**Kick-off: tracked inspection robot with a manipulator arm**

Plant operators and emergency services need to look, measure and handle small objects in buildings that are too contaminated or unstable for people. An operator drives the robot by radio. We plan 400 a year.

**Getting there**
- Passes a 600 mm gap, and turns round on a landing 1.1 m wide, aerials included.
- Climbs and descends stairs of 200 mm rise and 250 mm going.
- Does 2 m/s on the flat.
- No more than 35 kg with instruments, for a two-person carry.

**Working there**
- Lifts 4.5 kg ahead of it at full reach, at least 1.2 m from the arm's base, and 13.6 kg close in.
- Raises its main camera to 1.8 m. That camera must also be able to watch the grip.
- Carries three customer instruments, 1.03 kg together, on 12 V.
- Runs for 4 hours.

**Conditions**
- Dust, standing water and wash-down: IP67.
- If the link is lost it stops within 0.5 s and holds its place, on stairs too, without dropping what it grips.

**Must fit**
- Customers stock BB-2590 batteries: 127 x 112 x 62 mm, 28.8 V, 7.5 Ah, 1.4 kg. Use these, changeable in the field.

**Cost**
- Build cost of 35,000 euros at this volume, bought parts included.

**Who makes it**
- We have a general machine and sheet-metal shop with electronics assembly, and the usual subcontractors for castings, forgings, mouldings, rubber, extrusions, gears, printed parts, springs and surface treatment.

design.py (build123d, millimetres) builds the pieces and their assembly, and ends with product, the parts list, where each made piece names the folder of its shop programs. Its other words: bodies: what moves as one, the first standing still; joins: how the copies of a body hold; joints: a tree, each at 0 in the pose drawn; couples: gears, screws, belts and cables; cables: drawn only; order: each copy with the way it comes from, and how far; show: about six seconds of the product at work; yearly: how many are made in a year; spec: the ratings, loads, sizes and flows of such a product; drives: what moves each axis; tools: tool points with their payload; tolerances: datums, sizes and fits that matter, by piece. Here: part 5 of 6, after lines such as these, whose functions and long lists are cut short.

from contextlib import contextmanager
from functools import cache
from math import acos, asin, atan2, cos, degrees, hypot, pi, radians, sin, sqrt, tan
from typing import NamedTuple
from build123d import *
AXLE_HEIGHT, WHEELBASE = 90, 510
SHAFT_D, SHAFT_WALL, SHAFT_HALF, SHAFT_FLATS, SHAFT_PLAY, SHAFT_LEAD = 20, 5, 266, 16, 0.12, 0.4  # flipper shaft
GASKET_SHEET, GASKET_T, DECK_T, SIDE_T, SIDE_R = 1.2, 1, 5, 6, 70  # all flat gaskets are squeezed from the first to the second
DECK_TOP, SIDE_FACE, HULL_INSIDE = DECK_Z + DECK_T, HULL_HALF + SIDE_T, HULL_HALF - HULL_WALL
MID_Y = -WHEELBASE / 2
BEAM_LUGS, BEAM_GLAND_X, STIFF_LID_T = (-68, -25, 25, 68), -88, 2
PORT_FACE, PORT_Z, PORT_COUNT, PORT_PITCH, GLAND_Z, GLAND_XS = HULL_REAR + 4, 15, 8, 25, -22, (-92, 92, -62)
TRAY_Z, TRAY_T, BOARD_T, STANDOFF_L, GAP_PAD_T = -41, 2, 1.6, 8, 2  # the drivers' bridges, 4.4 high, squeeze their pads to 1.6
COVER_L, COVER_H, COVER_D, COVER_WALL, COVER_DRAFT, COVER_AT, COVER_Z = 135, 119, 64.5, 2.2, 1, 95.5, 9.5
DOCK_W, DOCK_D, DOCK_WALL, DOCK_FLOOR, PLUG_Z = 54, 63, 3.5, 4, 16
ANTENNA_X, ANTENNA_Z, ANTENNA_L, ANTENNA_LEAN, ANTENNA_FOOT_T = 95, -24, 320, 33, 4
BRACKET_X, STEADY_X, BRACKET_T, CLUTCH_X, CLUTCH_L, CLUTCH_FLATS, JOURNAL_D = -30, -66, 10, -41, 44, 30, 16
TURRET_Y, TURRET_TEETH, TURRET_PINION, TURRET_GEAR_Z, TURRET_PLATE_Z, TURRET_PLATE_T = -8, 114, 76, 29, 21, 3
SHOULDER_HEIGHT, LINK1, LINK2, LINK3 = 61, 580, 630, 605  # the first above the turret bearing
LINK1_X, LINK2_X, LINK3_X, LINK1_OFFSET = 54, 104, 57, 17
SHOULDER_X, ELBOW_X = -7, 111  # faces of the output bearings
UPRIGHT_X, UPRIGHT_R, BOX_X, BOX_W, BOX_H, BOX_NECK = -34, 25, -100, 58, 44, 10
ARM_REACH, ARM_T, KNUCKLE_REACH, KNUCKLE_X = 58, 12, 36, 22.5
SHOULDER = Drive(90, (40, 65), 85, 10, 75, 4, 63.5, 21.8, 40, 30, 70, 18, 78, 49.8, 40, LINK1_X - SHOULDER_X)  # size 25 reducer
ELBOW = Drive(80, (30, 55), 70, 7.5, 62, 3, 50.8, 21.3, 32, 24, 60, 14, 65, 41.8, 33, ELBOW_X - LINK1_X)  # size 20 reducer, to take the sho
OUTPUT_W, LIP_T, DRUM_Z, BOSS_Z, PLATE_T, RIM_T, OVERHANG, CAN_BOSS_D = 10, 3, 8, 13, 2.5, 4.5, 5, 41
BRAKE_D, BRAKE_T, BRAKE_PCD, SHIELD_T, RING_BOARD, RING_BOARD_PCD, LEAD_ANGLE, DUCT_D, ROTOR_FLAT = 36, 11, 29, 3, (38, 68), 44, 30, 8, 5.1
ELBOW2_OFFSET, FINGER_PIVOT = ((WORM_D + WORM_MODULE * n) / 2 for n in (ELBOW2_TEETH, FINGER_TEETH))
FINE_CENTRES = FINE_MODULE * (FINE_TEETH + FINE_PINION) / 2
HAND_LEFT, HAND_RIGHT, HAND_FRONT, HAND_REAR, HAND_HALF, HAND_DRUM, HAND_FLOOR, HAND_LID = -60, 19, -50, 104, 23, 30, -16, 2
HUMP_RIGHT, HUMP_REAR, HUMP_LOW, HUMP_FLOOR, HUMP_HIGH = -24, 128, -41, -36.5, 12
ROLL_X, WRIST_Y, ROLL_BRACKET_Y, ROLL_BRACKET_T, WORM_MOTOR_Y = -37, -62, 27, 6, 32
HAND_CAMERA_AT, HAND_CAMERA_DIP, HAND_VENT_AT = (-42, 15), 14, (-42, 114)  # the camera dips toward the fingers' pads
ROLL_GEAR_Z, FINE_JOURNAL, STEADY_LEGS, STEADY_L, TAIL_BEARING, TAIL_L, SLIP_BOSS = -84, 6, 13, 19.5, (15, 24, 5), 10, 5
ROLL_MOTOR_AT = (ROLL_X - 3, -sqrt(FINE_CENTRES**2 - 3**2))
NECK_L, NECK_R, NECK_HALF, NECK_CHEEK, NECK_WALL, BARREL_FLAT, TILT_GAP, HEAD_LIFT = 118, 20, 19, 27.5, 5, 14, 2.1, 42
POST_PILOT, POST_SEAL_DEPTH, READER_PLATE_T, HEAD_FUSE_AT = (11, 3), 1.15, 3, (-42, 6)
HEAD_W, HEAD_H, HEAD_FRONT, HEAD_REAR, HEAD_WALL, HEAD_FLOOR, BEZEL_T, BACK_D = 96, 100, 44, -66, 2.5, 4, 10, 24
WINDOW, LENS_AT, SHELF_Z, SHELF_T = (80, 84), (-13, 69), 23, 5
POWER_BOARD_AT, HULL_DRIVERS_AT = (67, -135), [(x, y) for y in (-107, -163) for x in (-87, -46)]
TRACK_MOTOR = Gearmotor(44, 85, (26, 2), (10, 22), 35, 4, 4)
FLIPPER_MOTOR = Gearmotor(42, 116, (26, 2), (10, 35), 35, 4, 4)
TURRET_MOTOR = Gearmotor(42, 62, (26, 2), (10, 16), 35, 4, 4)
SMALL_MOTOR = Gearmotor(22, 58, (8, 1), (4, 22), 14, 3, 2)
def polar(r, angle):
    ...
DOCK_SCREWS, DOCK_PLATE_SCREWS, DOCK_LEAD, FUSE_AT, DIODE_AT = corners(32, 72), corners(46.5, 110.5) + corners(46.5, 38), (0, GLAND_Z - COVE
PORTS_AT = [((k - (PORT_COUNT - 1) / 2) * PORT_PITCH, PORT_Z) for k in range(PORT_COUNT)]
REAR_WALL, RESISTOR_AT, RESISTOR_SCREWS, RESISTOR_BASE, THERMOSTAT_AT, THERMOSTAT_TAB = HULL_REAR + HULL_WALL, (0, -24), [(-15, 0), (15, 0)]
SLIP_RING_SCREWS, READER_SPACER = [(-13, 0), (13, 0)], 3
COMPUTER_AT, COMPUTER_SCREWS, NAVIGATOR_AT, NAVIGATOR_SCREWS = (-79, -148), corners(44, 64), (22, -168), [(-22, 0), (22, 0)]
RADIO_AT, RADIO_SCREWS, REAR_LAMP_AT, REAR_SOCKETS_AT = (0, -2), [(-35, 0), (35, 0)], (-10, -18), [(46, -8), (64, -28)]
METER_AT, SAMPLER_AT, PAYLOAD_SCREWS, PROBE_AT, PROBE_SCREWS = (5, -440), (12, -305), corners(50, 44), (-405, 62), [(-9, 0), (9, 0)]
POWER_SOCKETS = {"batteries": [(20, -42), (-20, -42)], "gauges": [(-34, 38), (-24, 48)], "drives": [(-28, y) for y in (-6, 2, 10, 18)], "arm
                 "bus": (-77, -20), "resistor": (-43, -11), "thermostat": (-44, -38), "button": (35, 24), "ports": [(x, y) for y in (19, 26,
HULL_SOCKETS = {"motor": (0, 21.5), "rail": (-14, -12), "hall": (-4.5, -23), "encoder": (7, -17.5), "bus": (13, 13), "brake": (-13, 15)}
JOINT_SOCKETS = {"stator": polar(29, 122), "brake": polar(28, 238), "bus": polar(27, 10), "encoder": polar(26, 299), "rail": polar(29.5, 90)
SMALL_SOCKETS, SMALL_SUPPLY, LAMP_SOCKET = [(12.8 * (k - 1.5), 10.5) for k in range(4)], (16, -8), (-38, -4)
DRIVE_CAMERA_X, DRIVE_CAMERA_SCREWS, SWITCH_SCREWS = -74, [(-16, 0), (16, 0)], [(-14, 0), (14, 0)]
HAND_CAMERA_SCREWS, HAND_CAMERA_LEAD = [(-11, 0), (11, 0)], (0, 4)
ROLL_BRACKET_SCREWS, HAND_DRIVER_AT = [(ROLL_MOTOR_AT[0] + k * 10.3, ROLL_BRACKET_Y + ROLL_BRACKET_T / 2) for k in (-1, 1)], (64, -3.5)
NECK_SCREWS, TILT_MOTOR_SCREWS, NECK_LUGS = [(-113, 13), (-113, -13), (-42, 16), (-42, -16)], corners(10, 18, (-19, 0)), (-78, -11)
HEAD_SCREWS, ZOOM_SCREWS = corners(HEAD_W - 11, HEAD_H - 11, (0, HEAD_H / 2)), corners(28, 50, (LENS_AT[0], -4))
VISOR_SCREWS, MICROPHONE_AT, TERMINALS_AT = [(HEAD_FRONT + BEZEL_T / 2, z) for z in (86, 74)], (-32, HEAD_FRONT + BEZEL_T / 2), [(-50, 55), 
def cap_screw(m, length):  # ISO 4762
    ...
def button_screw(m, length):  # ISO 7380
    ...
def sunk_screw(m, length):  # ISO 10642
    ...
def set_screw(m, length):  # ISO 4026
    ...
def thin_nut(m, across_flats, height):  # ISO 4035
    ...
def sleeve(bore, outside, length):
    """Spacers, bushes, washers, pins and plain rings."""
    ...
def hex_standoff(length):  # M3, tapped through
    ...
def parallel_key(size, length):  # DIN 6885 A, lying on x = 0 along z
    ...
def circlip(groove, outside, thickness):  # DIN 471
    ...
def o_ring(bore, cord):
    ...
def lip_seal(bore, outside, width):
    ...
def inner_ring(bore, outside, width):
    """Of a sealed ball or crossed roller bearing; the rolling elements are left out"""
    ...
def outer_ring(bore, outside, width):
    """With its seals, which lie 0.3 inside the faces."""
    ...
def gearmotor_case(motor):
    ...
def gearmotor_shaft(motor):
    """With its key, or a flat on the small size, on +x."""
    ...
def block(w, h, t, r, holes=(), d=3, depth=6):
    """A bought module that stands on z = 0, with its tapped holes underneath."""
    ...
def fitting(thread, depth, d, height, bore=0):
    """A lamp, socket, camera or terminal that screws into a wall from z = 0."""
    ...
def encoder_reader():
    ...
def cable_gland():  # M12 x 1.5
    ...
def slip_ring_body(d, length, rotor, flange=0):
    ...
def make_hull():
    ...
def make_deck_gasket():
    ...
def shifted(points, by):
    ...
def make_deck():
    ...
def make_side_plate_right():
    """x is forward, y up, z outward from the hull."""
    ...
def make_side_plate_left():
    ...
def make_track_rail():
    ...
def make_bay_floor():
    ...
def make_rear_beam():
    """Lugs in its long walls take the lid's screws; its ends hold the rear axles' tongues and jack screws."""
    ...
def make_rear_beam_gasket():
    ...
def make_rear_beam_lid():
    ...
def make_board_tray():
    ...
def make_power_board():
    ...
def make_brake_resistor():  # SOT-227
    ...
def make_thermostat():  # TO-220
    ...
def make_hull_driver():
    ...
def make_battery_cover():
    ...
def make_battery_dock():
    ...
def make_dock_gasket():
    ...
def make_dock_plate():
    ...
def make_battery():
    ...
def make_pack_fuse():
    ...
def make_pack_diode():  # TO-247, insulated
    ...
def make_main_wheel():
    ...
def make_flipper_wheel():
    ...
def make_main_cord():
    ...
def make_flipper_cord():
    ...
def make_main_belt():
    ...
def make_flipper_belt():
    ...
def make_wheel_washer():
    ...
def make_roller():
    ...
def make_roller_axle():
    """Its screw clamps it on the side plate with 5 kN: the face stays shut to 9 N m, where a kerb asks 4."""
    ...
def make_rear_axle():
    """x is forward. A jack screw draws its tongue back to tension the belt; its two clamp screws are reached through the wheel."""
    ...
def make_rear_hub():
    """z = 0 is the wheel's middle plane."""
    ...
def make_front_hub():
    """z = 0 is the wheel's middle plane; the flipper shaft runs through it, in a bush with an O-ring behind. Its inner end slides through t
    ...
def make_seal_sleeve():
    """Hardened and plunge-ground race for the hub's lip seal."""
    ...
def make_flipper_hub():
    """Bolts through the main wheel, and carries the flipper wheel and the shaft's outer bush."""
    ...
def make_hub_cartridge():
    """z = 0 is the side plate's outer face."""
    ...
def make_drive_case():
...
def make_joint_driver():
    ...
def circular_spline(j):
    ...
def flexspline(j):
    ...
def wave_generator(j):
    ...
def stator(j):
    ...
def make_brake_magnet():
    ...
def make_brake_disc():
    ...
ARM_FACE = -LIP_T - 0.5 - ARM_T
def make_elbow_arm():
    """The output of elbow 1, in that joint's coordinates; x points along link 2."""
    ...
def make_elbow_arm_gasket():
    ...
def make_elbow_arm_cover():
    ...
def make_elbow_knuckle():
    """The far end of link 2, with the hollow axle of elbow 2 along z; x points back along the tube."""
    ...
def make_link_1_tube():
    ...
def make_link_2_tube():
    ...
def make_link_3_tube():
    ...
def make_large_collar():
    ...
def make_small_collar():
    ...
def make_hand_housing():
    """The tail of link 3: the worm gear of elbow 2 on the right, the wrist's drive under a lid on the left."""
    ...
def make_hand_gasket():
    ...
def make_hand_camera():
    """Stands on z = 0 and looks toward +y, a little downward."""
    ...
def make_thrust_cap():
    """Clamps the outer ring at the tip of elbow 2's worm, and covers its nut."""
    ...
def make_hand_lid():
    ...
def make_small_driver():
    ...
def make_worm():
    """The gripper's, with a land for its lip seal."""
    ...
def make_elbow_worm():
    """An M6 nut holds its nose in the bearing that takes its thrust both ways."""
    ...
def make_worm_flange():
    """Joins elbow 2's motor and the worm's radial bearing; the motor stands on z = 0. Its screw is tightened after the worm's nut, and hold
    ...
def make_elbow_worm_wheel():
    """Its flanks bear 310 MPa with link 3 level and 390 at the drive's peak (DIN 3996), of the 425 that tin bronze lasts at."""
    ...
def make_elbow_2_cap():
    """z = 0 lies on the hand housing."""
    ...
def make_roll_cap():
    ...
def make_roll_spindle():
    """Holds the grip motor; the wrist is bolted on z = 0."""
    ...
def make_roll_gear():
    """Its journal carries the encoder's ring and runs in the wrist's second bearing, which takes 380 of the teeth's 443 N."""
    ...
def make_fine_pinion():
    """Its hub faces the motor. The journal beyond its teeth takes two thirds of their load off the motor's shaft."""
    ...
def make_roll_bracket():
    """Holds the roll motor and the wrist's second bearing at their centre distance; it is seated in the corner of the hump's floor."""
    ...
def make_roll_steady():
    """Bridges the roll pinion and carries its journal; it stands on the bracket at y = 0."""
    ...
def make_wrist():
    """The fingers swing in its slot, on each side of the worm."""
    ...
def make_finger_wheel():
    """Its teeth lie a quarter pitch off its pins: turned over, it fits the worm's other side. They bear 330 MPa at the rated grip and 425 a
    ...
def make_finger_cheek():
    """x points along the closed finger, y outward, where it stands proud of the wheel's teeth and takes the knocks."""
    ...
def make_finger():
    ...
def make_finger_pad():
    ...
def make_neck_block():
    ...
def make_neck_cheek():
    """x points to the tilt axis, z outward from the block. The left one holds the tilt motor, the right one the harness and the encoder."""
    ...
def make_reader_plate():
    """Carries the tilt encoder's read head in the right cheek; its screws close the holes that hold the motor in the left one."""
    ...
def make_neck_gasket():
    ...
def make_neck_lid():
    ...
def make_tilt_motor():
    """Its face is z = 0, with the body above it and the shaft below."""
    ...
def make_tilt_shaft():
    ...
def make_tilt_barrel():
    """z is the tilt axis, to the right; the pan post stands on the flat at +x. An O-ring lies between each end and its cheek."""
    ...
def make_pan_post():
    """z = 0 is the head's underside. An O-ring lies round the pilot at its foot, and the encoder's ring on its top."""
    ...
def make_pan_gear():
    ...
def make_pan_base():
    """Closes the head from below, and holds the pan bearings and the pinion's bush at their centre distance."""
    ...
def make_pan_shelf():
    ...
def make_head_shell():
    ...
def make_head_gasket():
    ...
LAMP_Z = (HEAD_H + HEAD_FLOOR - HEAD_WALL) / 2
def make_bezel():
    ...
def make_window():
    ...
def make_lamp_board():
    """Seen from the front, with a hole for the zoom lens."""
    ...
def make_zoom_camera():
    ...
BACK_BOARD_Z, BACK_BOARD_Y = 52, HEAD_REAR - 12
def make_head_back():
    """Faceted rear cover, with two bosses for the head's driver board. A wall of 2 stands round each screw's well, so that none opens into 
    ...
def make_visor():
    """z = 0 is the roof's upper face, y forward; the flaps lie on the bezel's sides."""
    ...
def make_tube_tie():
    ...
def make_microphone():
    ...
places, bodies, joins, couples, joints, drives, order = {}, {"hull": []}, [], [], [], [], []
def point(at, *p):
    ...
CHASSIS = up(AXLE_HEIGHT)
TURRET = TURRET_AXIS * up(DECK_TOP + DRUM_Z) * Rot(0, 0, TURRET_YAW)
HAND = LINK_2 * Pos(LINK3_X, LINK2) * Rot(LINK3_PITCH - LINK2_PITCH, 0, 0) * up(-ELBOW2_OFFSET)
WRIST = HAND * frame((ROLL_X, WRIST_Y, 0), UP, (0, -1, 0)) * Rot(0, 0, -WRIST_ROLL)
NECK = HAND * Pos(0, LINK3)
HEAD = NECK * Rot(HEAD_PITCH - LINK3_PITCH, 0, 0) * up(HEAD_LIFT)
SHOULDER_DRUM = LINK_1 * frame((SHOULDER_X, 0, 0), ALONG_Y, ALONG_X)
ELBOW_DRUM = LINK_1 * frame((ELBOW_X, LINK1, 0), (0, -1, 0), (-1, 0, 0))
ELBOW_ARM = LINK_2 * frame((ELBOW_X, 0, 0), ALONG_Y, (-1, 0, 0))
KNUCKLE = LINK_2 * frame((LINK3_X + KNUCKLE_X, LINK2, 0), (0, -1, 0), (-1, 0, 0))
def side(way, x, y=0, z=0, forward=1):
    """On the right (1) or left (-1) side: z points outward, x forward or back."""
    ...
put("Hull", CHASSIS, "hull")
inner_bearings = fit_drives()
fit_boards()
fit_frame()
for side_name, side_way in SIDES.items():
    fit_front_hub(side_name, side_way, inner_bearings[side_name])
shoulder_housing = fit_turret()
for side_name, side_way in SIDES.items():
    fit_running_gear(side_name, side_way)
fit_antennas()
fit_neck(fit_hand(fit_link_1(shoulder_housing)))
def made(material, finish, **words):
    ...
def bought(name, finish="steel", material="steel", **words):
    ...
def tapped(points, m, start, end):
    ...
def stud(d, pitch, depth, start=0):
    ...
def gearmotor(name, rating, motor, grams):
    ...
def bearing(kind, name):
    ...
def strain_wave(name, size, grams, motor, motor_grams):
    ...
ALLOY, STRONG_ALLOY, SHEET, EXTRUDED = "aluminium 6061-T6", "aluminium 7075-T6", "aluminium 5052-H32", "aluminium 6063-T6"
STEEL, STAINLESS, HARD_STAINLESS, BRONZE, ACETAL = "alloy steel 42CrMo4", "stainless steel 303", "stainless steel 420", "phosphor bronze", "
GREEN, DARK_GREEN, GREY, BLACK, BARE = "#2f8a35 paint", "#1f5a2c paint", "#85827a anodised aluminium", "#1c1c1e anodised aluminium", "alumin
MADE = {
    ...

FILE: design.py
    "Finger pad": made("rubber NBR", "black rubber"), "Neck block": made(ALLOY, GREY), "Neck cheek": made(ALLOY, GREY), "Neck lid": made(SHEET, GREY), "Tilt barrel": made(ALLOY, GREY),
    "Pan post": made(STRONG_ALLOY, GREY), "Pan gear": made(STEEL, "steel"), "Pan base": made(ALLOY, GREY), "Pan shelf": made(ALLOY, BARE),
    "Head shell": made(EXTRUDED, GREY), "Bezel": made(ALLOY, GREY), "Window": made("acrylic", "clear"), "Head back": made("PA12", GREEN), "Visor": made(SHEET, BLACK),
}
SCREW_STANDARDS = {"Cap": "ISO4762", "Button": "ISO7380", "Sunk": "ISO10642", "Set": "ISO4026"}
TILT_MOTOR, BRAKE = "worm gear motor 24 V 8 W, 3 N m, 10 rpm, self-locking", "spring-applied two-disc brake 36 x 11, 24 V 5 W, 1.5 N m"
BOUGHT = {
    **{name: {"bought": f"{SCREW_STANDARDS[name.split()[0]]} {name.split()[2]}"} for name in places if name.split()[0] in SCREW_STANDARDS},
    **{name: {"bought": f"{standard} {name.split()[-1]}"} for kind, standard in (("Dowel", "ISO2338"), ("Lock nut", "ISO10511"), ("Thin nut", "ISO4035"), ("Standoff", "STANDOFF"))
       for name in places if name.startswith(kind)},
    **{f"Dowel {size}": bought(f"hardened dowel pin ISO 8734 A {size}") for size in ("4x16", "3x14")},  # they carry the flexsplines' torque across the clamp discs
    "Tapping screw": {"bought": "TAPPING 2.9x9.5"}, "Cable gland": {"bought": "GLAND M12"}, "Washer M4": {"bought": "ISO7089 M4"},
    **{name: {"bought": f"ORING {name.split()[1]}"} for name in places if name.startswith("O-ring")},
    **{name: bought(f"parallel key DIN 6885 A {name.split()[1]}") for name in places if name.startswith("Key")},
    **{name: bought(f"shaft circlip DIN 471 {name.split()[1]}", "blackened steel", "spring steel", flexible=True) for name in places if name.startswith("Circlip")},
    **{name: bought(f"magnetic encoder ring, bore {name.split()[2]}", "black plastic", "ferrite") for name in places if name.startswith("Encoder ring")},
    "Encoder reader": bought("absolute magnetic encoder read head 3.3 V, SSI", "black plastic", "plastic", grams=2),
    "Spiral ring 30": bought("spiral retaining ring without lugs, 28.6 x 34 x 1.5", "blackened steel", "spring steel", flexible=True), "Spring pin": bought("spring pin ISO 8752 4 x 28", "blackened steel", "spring steel"),
    "Hexagon standoff": bought("hexagon standoff M3 x 16", threads=tapped([(0, 0)], 3, 0, 16)),
    "Board spacer": bought("spacer sleeve 2.7 x 5 x 2", "white plastic", "PA6"), "Shelf spacer": bought("aluminium spacer 3.2 x 5 x 20", BARE, "aluminium"),
    "Reader spacer": bought("spacer sleeve 2.2 x 4 x 3", "white plastic", "PA6"), "Insulating washer": bought("insulating washer 4.1 x 12 x 2", "white plastic", "PA6"),
    "Tube tie": bought("cable tie 4.8 x 200", "black plastic", "PA6", flexible=True), "Bush 6x6": bought("wrapped bush 6 x 8 x 6"),
    **{f"{belt} belt cord": bought(f"endless aramid cord sleeve {size}, dipped for rubber", "black plastic", "aramid", grams=grams, flexible=True)
       for belt, size, grams in (("Main", "1516 x 73 x 0.8", 104), ("Flipper", "855 x 43 x 0.8", 34))},
    "Gap pad": bought("self-adhesive thermal gap pad 36 x 9 x 2", "light grey plastic", "silicone"), "Bush 16x10": bought("wrapped bush 16 x 18 x 10"),
    "Bush 20x10": bought("wrapped bush 20 x 23 x 10"), "Bush 20x15": bought("wrapped bush 20 x 23 x 15"), "Flanged bush": bought("flanged composite bush 20 x 23 x 16.5"),
    "Friction disc": bought("friction lining 35 x 48 x 1.5", "brown plastic", "phenolic"),
    "Clutch spring": bought("disc spring for torque limiters 35.5 x 48 x 2, 3.65 high", "blackened steel", "spring steel"),
    "Clutch nut": bought("self-locking shaft nut GUK M35 x 1.5", threads=[{"male": False, "d": 35, "pitch": 1.5, "from": [0, 0, 0], "to": [0, 0, 11]}]),
    "Hub seal": bought("shaft seal 38 x 50 x 7", "black rubber", "rubber NBR"), "Joint seal 46": bought("slim shaft seal 46 x 58 x 3, made to size", "black rubber", "rubber NBR"),
    "Joint seal 36": bought("slim shaft seal 36 x 48 x 3, made to size", "black rubber", "rubber NBR"), "Worm seal": bought("shaft seal 12 x 19 x 3", "black rubber", "rubber NBR"),
    **{name: bought(f"cable sleeve {size}", "black rubber", "rubber CR") for name, size in (
        ("Grommet", "6 x 9 x 10"), ("Hand grommet", "8 x 10 x 4"), ("Lead grommet", "4 x 6.5 x 4.5"), ("Camera grommet", "3 x 6.5 x 6"), ("Microphone grommet", "1.2 x 3.3 x 6"))},
    **{name: bought("thrust ball bearing F6-14M, 6 x 14 x 5") for name in ("Thrust washer", "Thrust race")},
    **{k: v for kind in ("6800", "6802", "6804", "6903") for k, v in bearing(kind, f"BEARING {kind}").items()},
    **{k: v for kind, size in (("6701", "12 x 18 x 4"), ("6702", "15 x 21 x 4"), ("6704", "20 x 27 x 4"), ("6806", "30 x 42 x 7"), ("6807", "35 x 47 x 7"))
       for k, v in bearing(kind, f"thin-section ball bearing {kind} 2RS, {size}").items()},
    **bearing("30/8", "double-row angular contact ball bearing 30/8 2RS, 8 x 22 x 11"), **bearing("71800", "angular contact ball bearing 71800 AC, 10 x 19 x 5"),
    **bearing("40x65", "crossed roller bearing 40 x 65 x 10"), **bearing("30x55", "crossed roller bearing 30 x 55 x 10"), **bearing("30x41", "crossed roller bearing 30 x 41 x 5"),
    **gearmotor("Track", "brushless planetary gear motor 44 mm, 28 V 250 W, 5 N m, 470 rpm, with encoder and brake", TRACK_MOTOR, 640),
    **gearmotor("Flipper", "brushless planetary gear motor 42 mm, 28 V 50 W, 15 N m, 36 N m static, 18 rpm, with encoder and brake", FLIPPER_MOTOR, 720),
    **gearmotor("Turret", "brushless planetary gear motor 42 mm, 28 V 20 W, 15 N m, 8 rpm, with Hall sensors and brake", TURRET_MOTOR, 420),
    **gearmotor("Worm", "two-wire planetary gear motor 22 mm, 28 V 30 W, 1.7 N m, 150 rpm, 1.4 N m/A, with encoder", SMALL_MOTOR, 120),
    **gearmotor("Fine", "two-wire planetary gear motor 22 mm, 28 V 8 W, 2 N m, 25 rpm", SMALL_MOTOR, 110),
    "Tilt motor": bought(TILT_MOTOR, "black paint", grams=160, threads=tapped(TILT_MOTOR_SCREWS, 3, 0, 7)), "Tilt motor shaft": bought(TILT_MOTOR, grams=6),
    **strain_wave("Shoulder", 25, (210, 84, 126), "frameless brushless motor 70 x 18, 28 V, 1.25 N m, 4 N m peak, 0.32 N m/A, with Hall sensors and thermistor", (271, 113)),
    **strain_wave("Elbow", 20, (130, 56, 84), "frameless brushless motor 60 x 14, 28 V, 0.65 N m, 2 N m peak, 0.26 N m/A, with Hall sensors and thermistor", (175, 76)),
    "Brake magnet": bought(BRAKE, grams=54), "Brake disc": bought(BRAKE, grams=12),
    "Turret slip ring": bought("slip ring 18 mm, 18 ways, 6 x 5 A", "black plastic", "plastic", grams=22), "Turret slip rotor": bought("slip ring 18 mm, 18 ways, 6 x 5 A", "black plastic", "plastic", grams=4),
    "Small slip ring": bought("slip ring 12.5 mm, 12 ways, 2 A", "black plastic", "plastic", grams=7), "Small slip rotor": bought("slip ring 12.5 mm, 12 ways, 2 A", "black plastic", "plastic", grams=1),
    "Battery": bought("lithium-ion battery BB-2590, 28.8 V 7.5 Ah, with protection, thermistor and SMBus gauge", "#4b5320 plastic", "ABS", grams=1400),
    "Pack plug": bought("sealed BB-2590 plug, 6 poles 15 A, with spring contacts for the SMBus, M12", "black plastic", "plastic", grams=14, threads=stud(12, 1, 8)),
    "Pack fuse": bought("sealed twin blade fuse holder, 2 x 15 A 58 V", "black plastic", "plastic", grams=16),
    "Pack diode": bought("twin Schottky diode with common cathode, 2 x 30 A 60 V, insulated TO-247", "black plastic", "plastic", grams=6),
    "Head fuse": bought("in-line fuse holder with a 4 A 63 V fuse", "black plastic", "plastic", grams=3),
    "Brake resistor": bought("thick-film power resistor SOT-227, 1.8 ohm, 600 W at 85 C on its base", "black plastic", "ceramic", grams=28),
    "Thermostat": bought("bimetal thermostat TO-220, opens at 80 C, 48 V 0.5 A", "black plastic", "plastic", grams=2),
    "Payload port": bought("sealed circular socket M12, 12 poles", "black paint", "aluminium", grams=9, threads=stud(12, 1, 8)),
    "Tether socket": bought("sealed Ethernet socket M12, 8 poles", "black paint", "aluminium", grams=9, threads=stud(12, 1, 8)),
    "Power button": bought("sealed latching push button M12, 1 contact, 36 V 2 A", "black paint", "aluminium", grams=9, threads=stud(12, 1, 8)),
    "Rear lamp": bought("panel signal lamp M12, green, 12 V 20 mA", "#39e05a plastic", "PC", grams=6, threads=stud(12, 1, 8)),
    "Antenna": bought("flexible whip antenna 2.4 GHz, with a two-hole flange", "#4a4a30 plastic", "plastic", grams=60),
    "Computer": bought("embedded computer module 12 V 15 W, with Ethernet, CAN, a serial port and a video input with H.264 encoder", "black paint", "aluminium", grams=140, threads=tapped(COMPUTER_SCREWS, 3, 0, 6)),
    "Navigator": bought("GPS receiver with compass and inclinometer, 5 V 1 W", "black plastic", "plastic", grams=45, threads=tapped(NAVIGATOR_SCREWS, 3, 0, 6)),
    "Radio": bought("digital radio 2.4 GHz, 12 V 6 W", BARE, "aluminium", grams=120, threads=tapped(RADIO_SCREWS, 3, 0, 6)),
    "Video switch": bought("video multiplexer module 12 V 1 W, with serial control", BARE, "aluminium", grams=25, threads=tapped(SWITCH_SCREWS, 3, 0, 6)),
    "Drive camera": bought("wide-angle colour camera 12 V 1 W, sealed", "black paint", "aluminium", grams=35),
    "Hand camera": bought("wedge camera with a two-hole flange, 70 degrees wide, 12 V 1 W, sealed", "black paint", "aluminium", grams=18),
    "Vent plug": bought("membrane vent M12, IP67", "black plastic", "PA6", grams=4, threads=stud(12, 1, 8)),
    "Zoom camera": bought("zoom block camera 26 x, 12 V 4 W, with serial control and a microphone input", "black paint", grams=230, threads=tapped(ZOOM_SCREWS, 3, HEAD_H - HEAD_WALL, HEAD_H - HEAD_WALL - 6)),
    "Microphone": bought("electret microphone with windscreen, M4 stud", "black plastic", "plastic", grams=10, threads=stud(4, 0.7, 4)),
    "Red terminal": bought("insulated binding post M4, red, 10 A", "#c0281e plastic", "plastic", grams=8, threads=stud(4, 0.7, 11, HEAD_WALL)),
    "Black terminal": bought("insulated binding post M4, black, 10 A", "black plastic", "plastic", grams=8, threads=stud(4, 0.7, 11, HEAD_WALL)),
    "Dose meter": bought("gamma dose rate meter 12 V 1 W, in its holster", "#cfcfe0 plastic", "ABS", grams=520, threads=tapped(PAYLOAD_SCREWS, 4, 0, 8)),
    "Air sampler": bought("oxygen and dust monitor 12 V 2 W, in its holster", "#dcc0c4 plastic", "ABS", grams=480, threads=tapped(PAYLOAD_SCREWS, 4, 0, 8)),
    "Probe": bought("temperature and humidity probe 12 V, CAN", "#d8d8d8 plastic", "ABS", grams=30, threads=tapped(PROBE_SCREWS, 4, 0, 8)),
}


# ---------------------------------------------------------------- cables
cables = []


def cable(d, *legs, finish="black rubber"):
    """A leg is (body, place, corner, corner, ...). The corners are rounded to three diameters and more."""
    corners_on = [(body, Vector(point(at, *p))) for body, at, *points in legs for p in points]
    runs = [b - a for (_, a), (_, b) in zip(corners_on, corners_on[1:])]
    through = [(*corners_on[0], runs[0])]
    for (body, corner), before, after in zip(corners_on[1:], runs, runs[1:]):
        cut = min(max(3.3 * d * tan(radians(before.get_angle(after) / 2)), 0.5), 0.49 * before.length, 0.49 * after.length)
        through += [(body, corner - before.normalized() * cut, before), (body, corner + after.normalized() * cut, after)]
    through.append((*corners_on[-1], runs[-1]))
    cables.append({"d": d, "finish": finish, "through": [[body, [round(v, 2) for v in p], [round(v, 3) for v in way.normalized()]] for body, p, way in through]})

def wire_hull():
    plugged = TRAY_Z + STANDOFF_L + BOARD_T + 2
    inside = lambda d, *points, **words: cable(d, ("hull", CHASSIS, *points), **words)
    down = lambda board, socket, z: [(board[0] + socket[0], board[1] + socket[1], level) for level in (z, plugged)]
    power = lambda socket, z: down(POWER_BOARD_AT, socket, z)
    (right, left), (left_gauge, right_gauge) = POWER_SOCKETS["batteries"], POWER_SOCKETS["gauges"]
    for way, terminal, gauge in ((1, [(87, -180, -18), power(right, 0)[1]], [(98, -180, -14), (98, -170, -4), (52, -110, -4), *power(right_gauge, -4)]),
                                 (-1, [(-92, -177, GLAND_Z), (-92, -177, 10), *power(left, 10)], [(-95, -180, GLAND_Z), (-95, -180, 13), (10, -180, 13), (28, -130, 13), *power(left_gauge, 6)])):
        dock, jacket_end = side(way, SIDE_FACE, MID_Y, COVER_Z, way), (way * GLAND_XS[1], -190, GLAND_Z)
        for end in (1, -1):
            cable(2.5, ("hull", dock, (end * 25, 0, PLUG_Z), (end * 9, 0, PLUG_Z), (end * 9, FUSE_AT[1] - 8, PLUG_Z)), finish="red rubber")
            cable(2.5, ("hull", dock, (end * 5.5, FUSE_AT[1] - 8, DOCK_FLOOR + 2.5), (end * 5.5, DIODE_AT[1] + 15, DOCK_FLOOR + 2.5)), finish="red rubber")
            cable(1, ("hull", dock, (end * 19, -3, PLUG_Z), (end * 5, -3, PLUG_Z), (end * 5, 6, PLUG_Z - 3), (end * 3, DIODE_AT[1] + 14, DOCK_FLOOR + 5.5)))  # the pack's SMBus
        cable(6, ("hull", dock, (0, DIODE_AT[1] + 14, DOCK_FLOOR + 5), (0, DIODE_AT[1] + 14, 46), (*DOCK_LEAD, 46)), ("hull", CHASSIS, (jacket_end[0], MID_Y, GLAND_Z), jacket_end))
        inside(3, jacket_end, *terminal, finish="red rubber")
        inside(1.6, jacket_end, *gauge)
        inside(2.5, (way * 42, -WHEELBASE - 2, ANTENNA_Z), (way * ANTENNA_X, -WHEELBASE - 2, ANTENNA_Z), (way * ANTENNA_X, -WHEELBASE - 20, ANTENNA_Z))
    # One round jacket fills both glands between rear beam and hull; the power button's pair lies inside it, and leaves it at its ends.
    at_radio, at_computer = (-42, 2 - WHEELBASE, GLAND_Z), (GLAND_XS[2], -160, 20)
    inside(5, at_radio, *[(x, y, GLAND_Z) for x, y in ((BEAM_GLAND_X, 2 - WHEELBASE), (BEAM_GLAND_X, -440), (GLAND_XS[2], -380), (GLAND_XS[2], -186))], (GLAND_XS[2], -160, 4), at_computer)
    (x, z), tether = REAR_SOCKETS_AT
    inside(1.5, (x, -WHEELBASE - 20, z), (x, -WHEELBASE - 10, z), (x, -WHEELBASE - 4, -2), (-50, -WHEELBASE - 4, -2), (-50, -WHEELBASE - 2, GLAND_Z + 6), at_radio)
    inside(1.5, at_computer, (-54, -156, 8), (-20, -140, 6), *power(POWER_SOCKETS["button"], 6))
    x, z = RESISTOR_AT
    u, v = POWER_SOCKETS["resistor"]
    for way in (1, -1):
        inside(2.6, (x + 6 * way, REAR_WALL + 11, z), (x + 6 * way, REAR_WALL + 26 - 3 * way, z), (x + 8 + 4 * way, REAR_WALL + 38 - 2 * way, -8), *power((u, v - 2.5 * way), -8), finish="red rubber")
    x, z = THERMOSTAT_AT
    inside(1.2, (x, REAR_WALL + 2.5, z + 12.4), (x, REAR_WALL + 2.5, -10), *power(POWER_SOCKETS["thermostat"], -10))
    for x, z in (REAR_LAMP_AT, tether):
        inside(1.2, (x, -WHEELBASE - 20, z), (x, -WHEELBASE - 18, z + 2), (x, -WHEELBASE - 18, 2), (x / 3, -WHEELBASE, 2), (x / 3, -WHEELBASE, -11.5))
    for k, ((x, z), socket) in enumerate(zip(PORTS_AT, POWER_SOCKETS["ports"])):
        inside(2.5, (x, PORT_FACE + 8, z), (x, -170 + 3 * k, z), (56 + 5 * k, -146 + 2 * k, 8), *power(socket, 2 * k - 8))
    inside(4, (PORTS_AT[4][0], PORT_FACE - 4, PORT_Z), (PORTS_AT[4][0], SAMPLER_AT[1] + 32, PORT_Z))
    inside(4, (PORTS_AT[6][0], PORT_FACE - 4, PORT_Z), (PORTS_AT[6][0], METER_AT[1], PORT_Z), (METER_AT[0] + 36, METER_AT[1], PORT_Z))
    inside(4, (PORTS_AT[7][0], PORT_FACE - 4, PORT_Z), (PORTS_AT[7][0], -250, PORT_Z), (110, -300, PORT_Z), (110, PROBE_AT[0], PORT_Z), (110, PROBE_AT[0], PROBE_AT[1] - 12))
    for k, (driver, socket) in enumerate(zip(HULL_DRIVERS_AT[::-1], POWER_SOCKETS["drives"])):
        inside(3, *power(socket, -6)[::-1], (0, -148 + 4 * k, -6), *down(driver, HULL_SOCKETS["rail"], -6), finish="red rubber")
    left_track, right_track, turret, flippers = HULL_DRIVERS_AT
    bus = lambda driver: down(driver, HULL_SOCKETS["bus"], -12)
    inside(2, *power(POWER_SOCKETS["bus"], -12)[::-1], *bus(flippers))
    for before, after in ((flippers, turret), (turret, left_track), (left_track, right_track)):
        inside(2, *bus(before)[::-1], *bus(after))
    inside(3, *power(POWER_SOCKETS["computer"], 30)[::-1], (70, -156, 30), (COMPUTER_AT[0] + 26, -156, 30))
    inside(2.5, (*NAVIGATOR_AT, DECK_TOP), (*NAVIGATOR_AT, 28), (COMPUTER_AT[0] + 26, NAVIGATOR_AT[1], 28))
    for driver, z, *way in ((right_track, 8, (9, -66, 0), (9, -77, 8), (-26, -77, 8)), (left_track, 1, (-9, -66, 0), (-16, -77, 1), (-60, -77, 1)),
                            (flippers, 2, (80, 22, -4), (76, 14, 18), (76, -76, 18), (60, -128, 14), (20, -156, 2)), (turret, -2, (-14, -119, -34), (-21, -130, -29), (-21, -166, -2), (-60, -166, -2))):
        inside(3, *way, *down(driver, HULL_SOCKETS["motor"], z))
        for branch in ("hall", "brake"):
            inside(1.2, *way, *down(driver, HULL_SOCKETS[branch], z))
    inside(1.6, (-26, 20, 9), (-22, 16, 16), (-24, -72, 16), (-34, -98, 0), *down(flippers, HULL_SOCKETS["encoder"], -9))
    inside(1.6, (6, TURRET_Y - 36, 28), (26, TURRET_Y - 36, 26), (26, TURRET_Y - 42, 15), (26, -72, 15), (-30, -78, 15), *down(turret, HULL_SOCKETS["encoder"], -9))
    from_slip_ring = lambda e: [(e, TURRET_Y, z) for z in (TURRET_PLATE_Z + TURRET_PLATE_T, 12.5)]
    for d, socket, e in ((3, "arm", 0), (2, "aux", 2.8)):
        inside(d, *from_slip_ring(e), (56 + e, -60, 13), *power(POWER_SOCKETS[socket], 13))
    inside(2, *from_slip_ring(-2.8), (-50, -50, 22), (-70, -90, 28), (-70, COMPUTER_AT[1] + 36, 28))


def joint_socket(j, name, z):
    """Down from a level into a socket of a joint driver."""
    return [(*JOINT_SOCKETS[name], level) for level in (z, j.can_end + BOARD_T + 4)]


def wire_joint(j, at):
    """Three phase leads of 0.75 mm2, and a thin lead for the Hall sensors and the thermistor, share the can's hole."""
    over, beside = j.shield_top + 2, lambda r, e: polar(r, LEAD_ANGLE + degrees(e / r))
    phases = [(1.6, "stator", u, v, e, (*polar(27 - e, 75), over)) for u, v, e in ((0.85, -0.85, -0.85), (0.85, 0.85, 0.85), (-0.85, 0.85, 2.5))]
    for d, socket, u, v, e, way in phases + [(1.2, "encoder", -0.85, -0.85, -2.4, (*polar(23, 345), over))]:
        lead, notch = beside(j.stator / 2 - 4.5 + u, v), beside(28.6, e)
        cable(d, ("shoulder", at, (*lead, j.coil_end), (*lead, j.can_end + 1), (*notch, j.can_end + 1), (*notch, over), way, *joint_socket(j, socket, over)))
    cable(1, ("shoulder", at, (*polar(BRAKE_D / 2, 238), j.brake_z + BRAKE_T - 1), (*polar(BRAKE_D / 2 + 3, 238), j.brake_z + BRAKE_T - 1), *joint_socket(j, "brake", over - 2)))
    cable(1, ("shoulder", at, (0, 17.5, over), (6, 21, over), (19, 6, over), *joint_socket(j, "encoder", over)))


def hand_socket(socket, x):
    return [(level, HAND_DRIVER_AT[0] + socket[0], HAND_DRIVER_AT[1] + socket[1]) for level in (x, HAND_LEFT + 7)]


def head_socket(socket):
    return [(-socket[0], level, BACK_BOARD_Z + socket[1]) for level in (HEAD_REAR + 6, BACK_BOARD_Y + BOARD_T + 1)]


def past_can(j, e, f):
    """From under a joint's cap, past its driver's notch and its can's flat, into link 1. Here the four strands lie in a row."""
    r, row = j.stator / 2 + 3.2, 1.5 * e + f
    inner, outer = (polar(at, LEAD_ANGLE + degrees(row / r)) for at in (r - 2.2, r))
    return [(*inner, j.cap_end - 4.5), (*inner, j.can_end + 7), (*outer, j.can_end + 1), (*outer, j.tube_z + 6), (90, LINK1_OFFSET + row, j.tube_z + 6)]


def under_cap(j, e, f):
    return e, f, j.cap_end - 3.7


def along_link_2(e, f):
    way, tube = ARM_FACE + 3 + f, LINK3_X + KNUCKLE_X - LINK2_X + f
    return [("elbow 1", ELBOW_ARM, (f, e, 60), (f, e, way), (49 + f, e, way), (49 + f, e, ELBOW_X - LINK2_X + f)), ("elbow 1", KNUCKLE, (f, e, tube), (f, e, 36))]


def through_tilt(e, f):
    return "tilt", HEAD, (20, e, f - HEAD_LIFT), (f, e, f - HEAD_LIFT), (f, e, -2)


def wire_arm(d, e, f, socket, finish, fused=False):
    """A supply core or the bus strand, from the turret by way of each driver to the head. In the bores it lies e across the bends and f toward their inside."""
    supply, grommet = (SMALL_SUPPLY[0] + e + f, SMALL_SUPPLY[1]), HAND_REAR - 9 + f
    run = lambda *legs: cable(d, *legs, finish=finish)
    plug = lambda j, under: [(x + e, y, z) for x, y, z in joint_socket(j, socket, j.cap_end - under)]
    run(("turret", TURRET, (f, e, 5.6), (-4, e, 9 + f), (f - 25, e, 9 + f), (f - 25, e, SHOULDER_HEIGHT + f), (60, e, SHOULDER_HEIGHT + f)), ("shoulder", SHOULDER_DRUM, under_cap(SHOULDER, e, f), *plug(SHOULDER, 3.7)))
    run(("shoulder", SHOULDER_DRUM, *plug(SHOULDER, 4.5)[::-1], *past_can(SHOULDER, e, f)), ("shoulder", ELBOW_DRUM, *past_can(ELBOW, e, f)[::-1], *plug(ELBOW, 4.5)))
    run(("shoulder", ELBOW_DRUM, *plug(ELBOW, 3.7)[::-1], under_cap(ELBOW, e, f)), *along_link_2(e, f),
        ("elbow 2", HAND, (-30, e, ELBOW2_OFFSET + f), (f - 22, 14, 17.5 + e), (f - 22, 42, 16 + e), (-32, 64 + e, 6), *hand_socket(supply, -40)))
    link_3 = "elbow 2", HAND, *hand_socket(supply, -41)[::-1], (-34, grommet, e), (f, grommet, e)
    if fused:
        x, (y, z) = NECK_HALF + NECK_WALL + 5, HEAD_FUSE_AT
        run(link_3, ("elbow 2", NECK, (0, -84, e), (x, -70, z), (x, y - 10, z)))
        run(("elbow 2", NECK, (x, y + 10, z), (x, y + 14, z), (40, y + 22, e), (40, 0, e)), through_tilt(e, f))
    else:
        run(link_3, ("elbow 2", NECK, (f, -80, e), (40 + f, -64, e), (40 + f, f, e)), through_tilt(e, f))
    cable(1.5, ("pan", HEAD, (0.8 * e, f, 26), (0.8 * e, f, 36 + f), (e, -48, 36 + f), *head_socket(supply)), finish=finish)


def wire_video(f):
    """Two micro coaxes, 12 V and a control pair: from the video switch to the hand camera, and on to the zoom camera."""
    run = lambda *legs: cable(1.5, *legs, finish="grey rubber")
    (x, y), edge, grommet = shifted([HAND_CAMERA_LEAD], HAND_CAMERA_AT)[0], HAND_LEFT + 3, HAND_REAR - 9 + f
    camera = lambda e: [(edge, y + e, HUMP_FLOOR + 2.5), (x, y + e, HUMP_FLOOR + 2.5), (x, y + e, HUMP_LOW)]
    run(("turret", TURRET, (BOX_X + 14.5, 0, SHOULDER_HEIGHT + f), (60, 0, SHOULDER_HEIGHT + f)), ("shoulder", SHOULDER_DRUM, under_cap(SHOULDER, 0, f), *past_can(SHOULDER, 0, f)),
        ("shoulder", ELBOW_DRUM, *past_can(ELBOW, 0, f)[::-1], under_cap(ELBOW, 0, f)), *along_link_2(0, f), ("elbow 2", HAND, (-34, 0, ELBOW2_OFFSET + f), (edge, y - 3, 22), *camera(f)))
    run(("elbow 2", HAND, *camera(-f)[::-1], (edge, 60, -30), (-50, 104, -24), (-36, grommet, 0), (f, grommet, 0)), ("elbow 2", NECK, (f, -80, 0), (40 + f, -64, 0), (40 + f, f, 0)), through_tilt(0, f))
    run(("pan", HEAD, (0, f, 26), (0, f, 36 + f), (0, -54, 36 + f), (LENS_AT[0], -54, 52), (LENS_AT[0], -46, 52)))


def wire_turret_hand_and_head():
    grip, roll, tilt, elbow = SMALL_SOCKETS
    cable(2, ("turret", TURRET, (0, 0, 5.6), (-4, 0, 9), (-30, 0, 9), (-30, 0, SHOULDER_HEIGHT - 5), (BOX_X + 14.5, 0, SHOULDER_HEIGHT - 5)))
    cable(2, ("turret", TURRET, (DRIVE_CAMERA_X, BOX_W / 2, SHOULDER_HEIGHT), (DRIVE_CAMERA_X, 8, SHOULDER_HEIGHT), (BOX_X + 14.5, 8, SHOULDER_HEIGHT)))
    hand = lambda d, *points: cable(d, ("elbow 2", HAND, *points))
    hand(1.5, (-4, WORM_MOTOR_Y + SMALL_MOTOR.length, 2.2), (-4, HAND_REAR - 11.2, 2.2), (-30, HAND_REAR - 11.2, 2.2), *hand_socket(elbow, -42))
    motor_end = ROLL_BRACKET_Y + ROLL_BRACKET_T + SMALL_MOTOR.length
    hand(1.5, (ROLL_MOTOR_AT[0], motor_end, ROLL_MOTOR_AT[1]), (ROLL_MOTOR_AT[0], motor_end + 10, ROLL_MOTOR_AT[1]), (-32, motor_end + 4, -8), *hand_socket(roll, -40))
    hand(1.2, (ROLL_X + 6, ROLL_BRACKET_Y - 2, 18), (-25.7, ROLL_BRACKET_Y - 2, 19.3), (-25.7, 40, 19.3), *hand_socket(roll, -38))
    ring_end = ROLL_BRACKET_Y + ROLL_BRACKET_T + 20
    hand(1.5, (ROLL_X, ring_end, 0), (ROLL_X, ring_end + 6, 0), (-42, ring_end + 4, 9), *hand_socket(grip, -46))
    hand(1.2, (-18, 6, 13), (-18, 40, 13), *hand_socket(elbow, -38))
    cable(1.5, ("wrist", WRIST, (0, 0, ROLL_GEAR_Z + 3), (0, 0, -64)))
    for way, *neck in ((-1, (0, -98, -4), (-35.5, -98, 0), (-35.5, -85, 0)), (1, (0, -84, -4), (29, -66, -3), (29, -19.5, -3))):  # the tilt motor, and its encoder
        cable(1.5, ("elbow 2", HAND, *hand_socket(tilt, -42)[::-1], (-34, HAND_REAR - 9 + 2.5 * way, 0), (3 * way, HAND_REAR - 9 + 2.5 * way, 0)), ("elbow 2", NECK, *neck))
    head = lambda d, *points: cable(d, ("pan", HEAD, *points))
    lamps, pan, _, terminals = SMALL_SOCKETS
    head(1.5, (FINE_CENTRES, -9.5, 80), (FINE_CENTRES, -50, 80), *head_socket(pan))
    head(1.2, (-6, 16, SHELF_Z - 2), (-30, 16, SHELF_Z - 2), (-32, -20, 30), (-24, -52, 34), *head_socket(pan))
    head(1.5, (-LAMP_SOCKET[0], HEAD_FRONT - BOARD_T - 2, LAMP_Z + LAMP_SOCKET[1]), (40, -40, 46), *head_socket(lamps))
    x, z = shifted([polar(18, 145)], LENS_AT)[0]
    head(0.8, (*MICROPHONE_AT, HEAD_H - 4), (*MICROPHONE_AT, 82), (x, HEAD_FRONT + 3, z), (x, HEAD_FRONT - 5.5, z), (-39, 38, z), (-39, -38, 68), (-39, -52, 68), (-26, -52, 68), (-26, -46, 68))
    for y, z in TERMINALS_AT:
        head(1.5, (11 - HEAD_W / 2, y, z), (-30, y - 6, z), *head_socket(terminals))


wire_hull()
wire_joint(SHOULDER, SHOULDER_DRUM)
wire_joint(ELBOW, ELBOW_DRUM)
wire_arm(2, 1.8, 0, "rail", "red rubber", fused=True)
wire_arm(2, -1.8, 0, "rail", "black rubber")
wire_arm(1.7, 0, 0.85, "bus", "blue rubber")
wire_video(-0.85)
wire_turret_hand_and_head()

if __name__ == "__main__":
    hull = make_hull()
    flipper_bracket = make_flipper_bracket()
    flipper_pinion = make_flipper_pinion()
    clutch_hub = make_clutch_hub()
    flipper_gear = make_flipper_gear()
    clutch_plate = make_clutch_plate()
    clutch_spring = make_clutch_spring()
    clutch_nut = make_clutch_nut()
    flipper_steady = make_flipper_steady()
    drive_case_piece = make_drive_case()
    track_pinion = make_track_pinion()
    track_gear = make_track_gear()
    flipper_shaft = make_flipper_shaft()
    board_tray = make_board_tray()
    hull_driver = make_hull_driver()
    power_board = make_power_board()
    side_plate_right = make_side_plate_right()
    rear_beam = make_rear_beam()
    rear_beam_gasket = make_rear_beam_gasket()
    rear_beam_lid = make_rear_beam_lid()
    side_plate_left = make_side_plate_left()
    bay_floor = make_bay_floor()
    probe = make_probe()
    dose_meter = make_dose_meter()
    air_sampler = make_air_sampler()
    deck_gasket = make_deck_gasket()
    deck = make_deck()
    turret = make_turret()
    large_bearing_cap = make_large_bearing_cap()
    shoulder_clamp_disc = make_shoulder_clamp_disc()
    shoulder_drum = make_shoulder_drum()
    shoulder_rotor_shaft = make_shoulder_rotor_shaft()
    shoulder_bearing_plate = make_shoulder_bearing_plate()
    shoulder_motor_can = make_shoulder_motor_can()
    brake_magnet = make_brake_magnet()
    brake_disc = make_brake_disc()
    joint_driver = make_joint_driver()
    brake_shield = make_brake_shield()
    long_cable_duct = make_long_cable_duct()
    short_cable_duct = make_cable_duct()
    shoulder_cap = make_shoulder_cap()
    turret_gear = make_turret_gear()
    turret_plate = make_turret_plate()
    turret_pinion = make_turret_pinion()
    turret_cover = make_turret_cover()
    turret_box = make_turret_box()
    drive_camera = make_drive_camera()
    turret_box_gasket = make_turret_box_gasket()
    turret_box_lid = make_turret_box_lid()
    hub_cartridge = make_hub_cartridge()
    front_hub = make_front_hub()
    seal_sleeve = make_seal_sleeve()
    track_rail = make_track_rail()
    roller = make_roller()
    roller_axle = make_roller_axle()
    battery_dock = make_battery_dock()
    pack_fuse = make_pack_fuse()
    pack_diode = make_pack_diode()
    dock_gasket = make_dock_gasket()
    dock_plate = make_dock_plate()
    battery_cover = make_battery_cover()
    battery = make_battery()
    rear_axle = make_rear_axle()
    rear_hub = make_rear_hub()
    main_wheel = make_main_wheel()
    wheel_washer = make_wheel_washer()
    main_belt = make_main_belt()
    main_cord = make_main_cord()
    flipper_hub = make_flipper_hub()
    flipper_wheel = make_flipper_wheel()
    flipper_plate = make_flipper_plate()
    flipper_guide = make_flipper_guide()
    tip_wheel = make_tip_wheel()
    tip_axle = make_tip_axle()
    tip_cam = make_tip_cam()
    flipper_belt = make_flipper_belt()
    flipper_cord = make_flipper_cord()
    antenna = make_antenna()
    link_1_tube = make_link_1_tube()
    large_collar = make_large_collar()
    elbow_arm = make_elbow_arm()
    elbow_bearing_cap = make_elbow_bearing_cap()
    elbow_clamp_disc = make_elbow_clamp_disc()
    elbow_drum = make_elbow_drum()
    elbow_rotor_shaft = make_elbow_rotor_shaft()
    elbow_bearing_plate = make_elbow_bearing_plate()
    elbow_motor_can = make_elbow_motor_can()
    elbow_cap = make_elbow_cap()
    elbow_arm_gasket = make_elbow_arm_gasket()
    elbow_arm_cover = make_elbow_arm_cover()
    link_2_tube = make_link_2_tube()
    small_collar = make_small_collar()
    hand_housing = make_hand_housing()
    thrust_cap = make_thrust_cap()
    elbow_worm = make_elbow_worm()
    elbow_knuckle = make_elbow_knuckle()
    elbow_2_cap = make_elbow_2_cap()
    elbow_worm_wheel = make_elbow_worm_wheel()
    worm_flange = make_worm_flange()
    worm = make_worm()
    roll_bracket = make_roll_bracket()
    roll_steady = make_roll_steady()
    fine_pinion = make_fine_pinion()
    roll_spindle = make_roll_spindle()
    roll_cap = make_roll_cap()
    roll_gear = make_roll_gear()
    wrist = make_wrist()
    finger_wheel_piece = make_finger_wheel()
    finger_cheek = make_finger_cheek()
    finger = make_finger()
    finger_pad = make_finger_pad()
    hand_gasket = make_hand_gasket()
    hand_camera = make_hand_camera()
    brake_resistor = make_brake_resistor()
    thermostat = make_thermostat()
    hand_lid = make_hand_lid()
    small_driver = make_small_driver()
    link_3_tube = make_link_3_tube()
    tilt_barrel = make_tilt_barrel()
    pan_post = make_pan_post()
    pan_base = make_pan_base()
    pan_gear = make_pan_gear()
    pan_shelf = make_pan_shelf()
    head_shell = make_head_shell()
    zoom_camera = make_zoom_camera()
    bezel = make_bezel()
    window = make_window()
    lamp_board = make_lamp_board()
    head_gasket = make_head_gasket()
    head_back = make_head_back()
    visor = make_visor()
    microphone = make_microphone()
    neck_cheek = make_neck_cheek()
    tilt_motor = make_tilt_motor()
    tilt_shaft = make_tilt_shaft()
    neck_block = make_neck_block()
    reader_plate = make_reader_plate()
    tube_tie = make_tube_tie()
    neck_gasket = make_neck_gasket()
    neck_lid = make_neck_lid()
    assembly = Compound(children=[
        *[at * hull for at in places["Hull"]],  # Hull
        *[at * flipper_bracket for at in places["Flipper bracket"]],  # Flipper bracket
        *[at * sleeve(SHAFT_D + 0.05, 23, 10) for at in places["Bush 20x10"]],  # Bush 20x10
        *[at * encoder_reader() for at in places["Encoder reader"]],  # Encoder reader
        *[at * sunk_screw(2, 8) for at in places["Sunk screw M2x8"]],  # Sunk screw M2x8
        *[at * sleeve(JOURNAL_D + 0.03, JOURNAL_D + 2, 10) for at in places["Bush 16x10"]],  # Bush 16x10
        *[at * gearmotor_case(FLIPPER_MOTOR) for at in places["Flipper motor"]],  # Flipper motor
        *[at * gearmotor_shaft(FLIPPER_MOTOR) for at in places["Flipper motor shaft"]],  # Flipper motor shaft
        *[at * sunk_screw(4, 16) for at in places["Sunk screw M4x16"]],  # Sunk screw M4x16
        *[at * flipper_pinion for at in places["Flipper pinion"]],  # Flipper pinion
        *[at * sleeve(0, 4, 10) for at in places["Dowel 4x10"]],  # Dowel 4x10
        *[at * button_screw(4, 10) for at in places["Button screw M4x10"]],  # Button screw M4x10
        *[at * clutch_hub for at in places["Clutch hub"]],  # Clutch hub
        *[at * sleeve(35.1, 48, 1.5) for at in places["Friction disc"]],  # Friction disc
        *[at * flipper_gear for at in places["Flipper gear"]],  # Flipper gear
        *[at * clutch_plate for at in places["Clutch plate"]],  # Clutch plate
        *[at * clutch_spring for at in places["Clutch spring"]],  # Clutch spring
        *[at * clutch_nut for at in places["Clutch nut"]],  # Clutch nut
        *[at * flipper_steady for at in places["Flipper steady"]],  # Flipper steady
        *[at * sleeve(20.05, 32, 2) for at in places["Encoder ring 20"]],  # Encoder ring 20
        *[at * drive_case_piece for at in places["Drive case"]],  # Drive case
        *[at * inner_ring(30, 42, 7) for at in places["Bearing 6806 inner"]],  # Bearing 6806 inner
        *[at * outer_ring(30, 42, 7) for at in places["Bearing 6806 outer"]],  # Bearing 6806 outer
        *[at * gearmotor_case(TRACK_MOTOR) for at in places["Track motor"]],  # Track motor
        *[at * gearmotor_shaft(TRACK_MOTOR) for at in places["Track motor shaft"]],  # Track motor shaft
        *[at * track_pinion for at in places["Track pinion"]],  # Track pinion
        *[at * track_gear for at in places["Track gear"]],  # Track gear
        *[at * flipper_shaft for at in places["Flipper shaft"]],  # Flipper shaft
        *[at * parallel_key(5, 30) for at in places["Key 5x30"]],  # Key 5x30
        *[at * set_screw(4, 12) for at in places["Set screw M4x12"]],  # Set screw M4x12
        *[at * board_tray for at in places["Board tray"]],  # Board tray
        *[at * sleeve(3, 4.2, STANDOFF_L) for at in places["Standoff M3x8"]],  # Standoff M3x8

        *[at * block(36, 9, GAP_PAD_T, 0.4) for at in places["Gap pad"]],  # Gap pad
        *[at * brake_resistor for at in places["Brake resistor"]],  # Brake resistor
        *[at * thermostat for at in places["Thermostat"]],  # Thermostat
        *[at * button_screw(3, 6) for at in places["Button screw M3x6"]],  # Button screw M3x6
        *[at * hull_driver for at in places["Hull driver"]],  # Hull driver
        *[at * power_board for at in places["Power board"]],  # Power board
        *[at * fitting(12, 8, 16, 10, 9) for at in places["Payload port"]],  # Payload port
        *[at * cable_gland() for at in places["Cable gland"]],  # Cable gland
        *[at * side_plate_right for at in places["Side plate right"]],  # Side plate right
        *[at * rear_beam for at in places["Rear beam"]],  # Rear beam
        *[at * block(84, 28, 30, 2, tuple(RADIO_SCREWS)) for at in places["Radio"]],  # Radio
        *[at * sunk_screw(3, 8) for at in places["Sunk screw M3x8"]],  # Sunk screw M3x8
        *[at * fitting(12, 8, 15, 7) for at in places["Rear lamp"]],  # Rear lamp
        *[at * fitting(12, 8, 16, 8) for at in places["Power button"]],  # Power button
        *[at * fitting(12, 8, 16, 10, 9) for at in places["Tether socket"]],  # Tether socket
        *[at * rear_beam_gasket for at in places["Rear beam gasket"]],  # Rear beam gasket
        *[at * rear_beam_lid for at in places["Rear beam lid"]],  # Rear beam lid
        *[at * button_screw(3, 8) for at in places["Button screw M3x8"]],  # Button screw M3x8
        *[at * side_plate_left for at in places["Side plate left"]],  # Side plate left
        *[at * sunk_screw(4, 12) for at in places["Sunk screw M4x12"]],  # Sunk screw M4x12
        *[at * bay_floor for at in places["Bay floor"]],  # Bay floor
        *[at * button_screw(4, 6) for at in places["Button screw M4x6"]],  # Button screw M4x6
        *[at * probe for at in places["Probe"]],  # Probe
        *[at * dose_meter for at in places["Dose meter"]],  # Dose meter
        *[at * button_screw(4, 8) for at in places["Button screw M4x8"]],  # Button screw M4x8
        *[at * air_sampler for at in places["Air sampler"]],  # Air sampler
        *[at * hub_cartridge for at in places["Hub cartridge"]],  # Hub cartridge
        *[at * o_ring(51.6, 1.5) for at in places["O-ring 51.6x1.5"]],  # O-ring 51.6x1.5
        *[at * lip_seal(38, 50, 7) for at in places["Hub seal"]],  # Hub seal
        *[at * front_hub for at in places["Front hub"]],  # Front hub
        *[at * seal_sleeve for at in places["Seal sleeve"]],  # Seal sleeve
        *[at * inner_ring(35, 47, 7) for at in places["Bearing 6807 inner"]],  # Bearing 6807 inner
        *[at * outer_ring(35, 47, 7) for at in places["Bearing 6807 outer"]],  # Bearing 6807 outer
        *[at * circlip(33, 41, 1.5) for at in places["Circlip 35"]],  # Circlip 35
        *[at * parallel_key(5, 12) for at in places["Key 5x12"]],  # Key 5x12
        *[at * o_ring(20, 1.5) for at in places["O-ring 20x1.5"]],  # O-ring 20x1.5
        *[at * sleeve(SHAFT_D + 0.05, 23, 15) for at in places["Bush 20x15"]],  # Bush 20x15
        *[at * sunk_screw(4, 30) for at in places["Sunk screw M4x30"]],  # Sunk screw M4x30
        *[at * deck_gasket for at in places["Deck gasket"]],  # Deck gasket
        *[at * deck for at in places["Deck"]],  # Deck
        *[at * block(52, 72, 20, 2, tuple(COMPUTER_SCREWS)) for at in places["Computer"]],  # Computer
        *[at * sunk_screw(3, 10) for at in places["Sunk screw M3x10"]],  # Sunk screw M3x10
        *[at * block(56, 40, 14, 6, tuple(NAVIGATOR_SCREWS)) for at in places["Navigator"]],  # Navigator
        *[at * hex_standoff(16) for at in places["Hexagon standoff"]],  # Hexagon standoff
        *[at * sunk_screw(3, 12) for at in places["Sunk screw M3x12"]],  # Sunk screw M3x12
        *[at * turret for at in places["Turret"]],  # Turret
        *[at * large_bearing_cap for at in places["Large bearing cap"]],  # Large bearing cap
        *[at * lip_seal(46, 58, LIP_T) for at in places["Joint seal 46"]],  # Joint seal 46
        *[at * inner_ring(40, 65, 10) for at in places["Bearing 40x65 inner"]],  # Bearing 40x65 inner
        *[at * outer_ring(40, 65, 10) for at in places["Bearing 40x65 outer"]],  # Bearing 40x65 outer
        *[at * sleeve(0, 4, 16) for at in places["Dowel 4x16"]],  # Dowel 4x16
        *[at * shoulder_clamp_disc for at in places["Shoulder clamp disc"]],  # Shoulder clamp disc
        *[at * shoulder_drum for at in places["Shoulder drum"]],  # Shoulder drum
        *[at * flexspline(SHOULDER) for at in places["Shoulder flexspline"]],  # Shoulder flexspline
        *[at * cap_screw(4, 16) for at in places["Cap screw M4x16"]],  # Cap screw M4x16
        *[at * circular_spline(SHOULDER) for at in places["Shoulder circular spline"]],  # Shoulder circular spline
        *[at * shoulder_rotor_shaft for at in places["Shoulder rotor shaft"]],  # Shoulder rotor shaft
        *[at * sleeve(SHOULDER.rotor_bore, SHOULDER.rotor, SHOULDER.stack) for at in places["Shoulder rotor"]],  # Shoulder rotor
        *[at * inner_ring(12, 18, 4) for at in places["Bearing 6701 inner"]],  # Bearing 6701 inner
        *[at * outer_ring(12, 18, 4) for at in places["Bearing 6701 outer"]],  # Bearing 6701 outer
        *[at * shoulder_bearing_plate for at in places["Shoulder bearing plate"]],  # Shoulder bearing plate
        *[at * wave_generator(SHOULDER) for at in places["Shoulder wave generator"]],  # Shoulder wave generator
        *[at * cap_screw(4, 50) for at in places["Cap screw M4x50"]],  # Cap screw M4x50
        *[at * shoulder_motor_can for at in places["Shoulder motor can"]],  # Shoulder motor can
        *[at * stator(SHOULDER) for at in places["Shoulder stator"]],  # Shoulder stator
        *[at * cap_screw(2.5, 35) for at in places["Cap screw M2.5x35"]],  # Cap screw M2.5x35
        *[at * brake_magnet for at in places["Brake magnet"]],  # Brake magnet
        *[at * brake_disc for at in places["Brake disc"]],  # Brake disc
        *[at * brake_shield for at in places["Brake shield"]],  # Brake shield
        *[at * cap_screw(2.5, 18) for at in places["Cap screw M2.5x18"]],  # Cap screw M2.5x18
        *[at * sleeve(2.7, 5, 2) for at in places["Board spacer"]],  # Board spacer
        *[at * joint_driver for at in places["Joint driver"]],  # Joint driver
        *[at * button_screw(2.5, 6) for at in places["Button screw M2.5x6"]],  # Button screw M2.5x6
        *[at * long_cable_duct for at in places["Long cable duct"]],  # Long cable duct
        *[at * sleeve(8.05, 20, 2) for at in places["Encoder ring 8"]],  # Encoder ring 8
        *[at * sunk_screw(2, 6) for at in places["Sunk screw M2x6"]],  # Sunk screw M2x6
        *[at * shoulder_cap for at in places["Shoulder cap"]],  # Shoulder cap
        *[at * o_ring(82.6, 1.5) for at in places["O-ring 82.6x1.5"]],  # O-ring 82.6x1.5
        *[at * sunk_screw(3, 25) for at in places["Sunk screw M3x25"]],  # Sunk screw M3x25
        *[at * turret_gear for at in places["Turret gear"]],  # Turret gear
        *[at * sleeve(66, 80, 2) for at in places["Encoder ring 66"]],  # Encoder ring 66
        *[at * turret_plate for at in places["Turret plate"]],  # Turret plate
        *[at * gearmotor_case(TURRET_MOTOR) for at in places["Turret motor"]],  # Turret motor
        *[at * gearmotor_shaft(TURRET_MOTOR) for at in places["Turret motor shaft"]],  # Turret motor shaft
        *[at * turret_pinion for at in places["Turret pinion"]],  # Turret pinion
        *[at * slip_ring_body(18, 28.5, 8, 32) for at in places["Turret slip ring"]],  # Turret slip ring
        *[at * sleeve(5, 7.95, 12) for at in places["Turret slip rotor"]],  # Turret slip rotor
        *[at * button_screw(3, 5) for at in places["Button screw M3x5"]],  # Button screw M3x5
        *[at * sleeve(2.2, 4, READER_SPACER) for at in places["Reader spacer"]],  # Reader spacer
        *[at * sunk_screw(2, 10) for at in places["Sunk screw M2x10"]],  # Sunk screw M2x10
        *[at * button_screw(3, 12) for at in places["Button screw M3x12"]],  # Button screw M3x12
        *[at * turret_cover for at in places["Turret cover"]],  # Turret cover
        *[at * turret_box for at in places["Turret box"]],  # Turret box
        *[at * cap_screw(3, 22) for at in places["Cap screw M3x22"]],  # Cap screw M3x22
        *[at * sleeve(3, 6.5, 6) for at in places["Camera grommet"]],  # Camera grommet
        *[at * drive_camera for at in places["Drive camera"]],  # Drive camera
        *[at * cap_screw(3, 10) for at in places["Cap screw M3x10"]],  # Cap screw M3x10
        *[at * turret_box_gasket for at in places["Turret box gasket"]],  # Turret box gasket
        *[at * turret_box_lid for at in places["Turret box lid"]],  # Turret box lid
        *[at * block(36, 24, 14, 1, tuple(SWITCH_SCREWS)) for at in places["Video switch"]],  # Video switch
        *[at * track_rail for at in places["Track rail"]],  # Track rail
        *[at * roller for at in places["Roller"]],  # Roller
        *[at * roller_axle for at in places["Roller axle"]],  # Roller axle
        *[at * cap_screw(5, 35) for at in places["Cap screw M5x35"]],  # Cap screw M5x35
        *[at * thin_nut(5, 8, 2.7) for at in places["Thin nut M5"]],  # Thin nut M5
        *[at * battery_dock for at in places["Battery dock"]],  # Battery dock
        *[at * cap_screw(4, 10) for at in places["Cap screw M4x10"]],  # Cap screw M4x10
        *[at * sleeve(6, 9, SIDE_T + DOCK_FLOOR) for at in places["Grommet"]],  # Grommet
        *[at * fitting(12, 8, 16, 10.5) for at in places["Pack plug"]],  # Pack plug
        *[at * pack_fuse for at in places["Pack fuse"]],  # Pack fuse
        *[at * pack_diode for at in places["Pack diode"]],  # Pack diode
        *[at * cap_screw(3, 8) for at in places["Cap screw M3x8"]],  # Cap screw M3x8
        *[at * dock_gasket for at in places["Dock gasket"]],  # Dock gasket
        *[at * dock_plate for at in places["Dock plate"]],  # Dock plate
        *[at * rear_axle for at in places["Rear axle"]],  # Rear axle
        *[at * cap_screw(5, 10) for at in places["Cap screw M5x10"]],  # Cap screw M5x10
        *[at * rear_hub for at in places["Rear hub"]],  # Rear hub
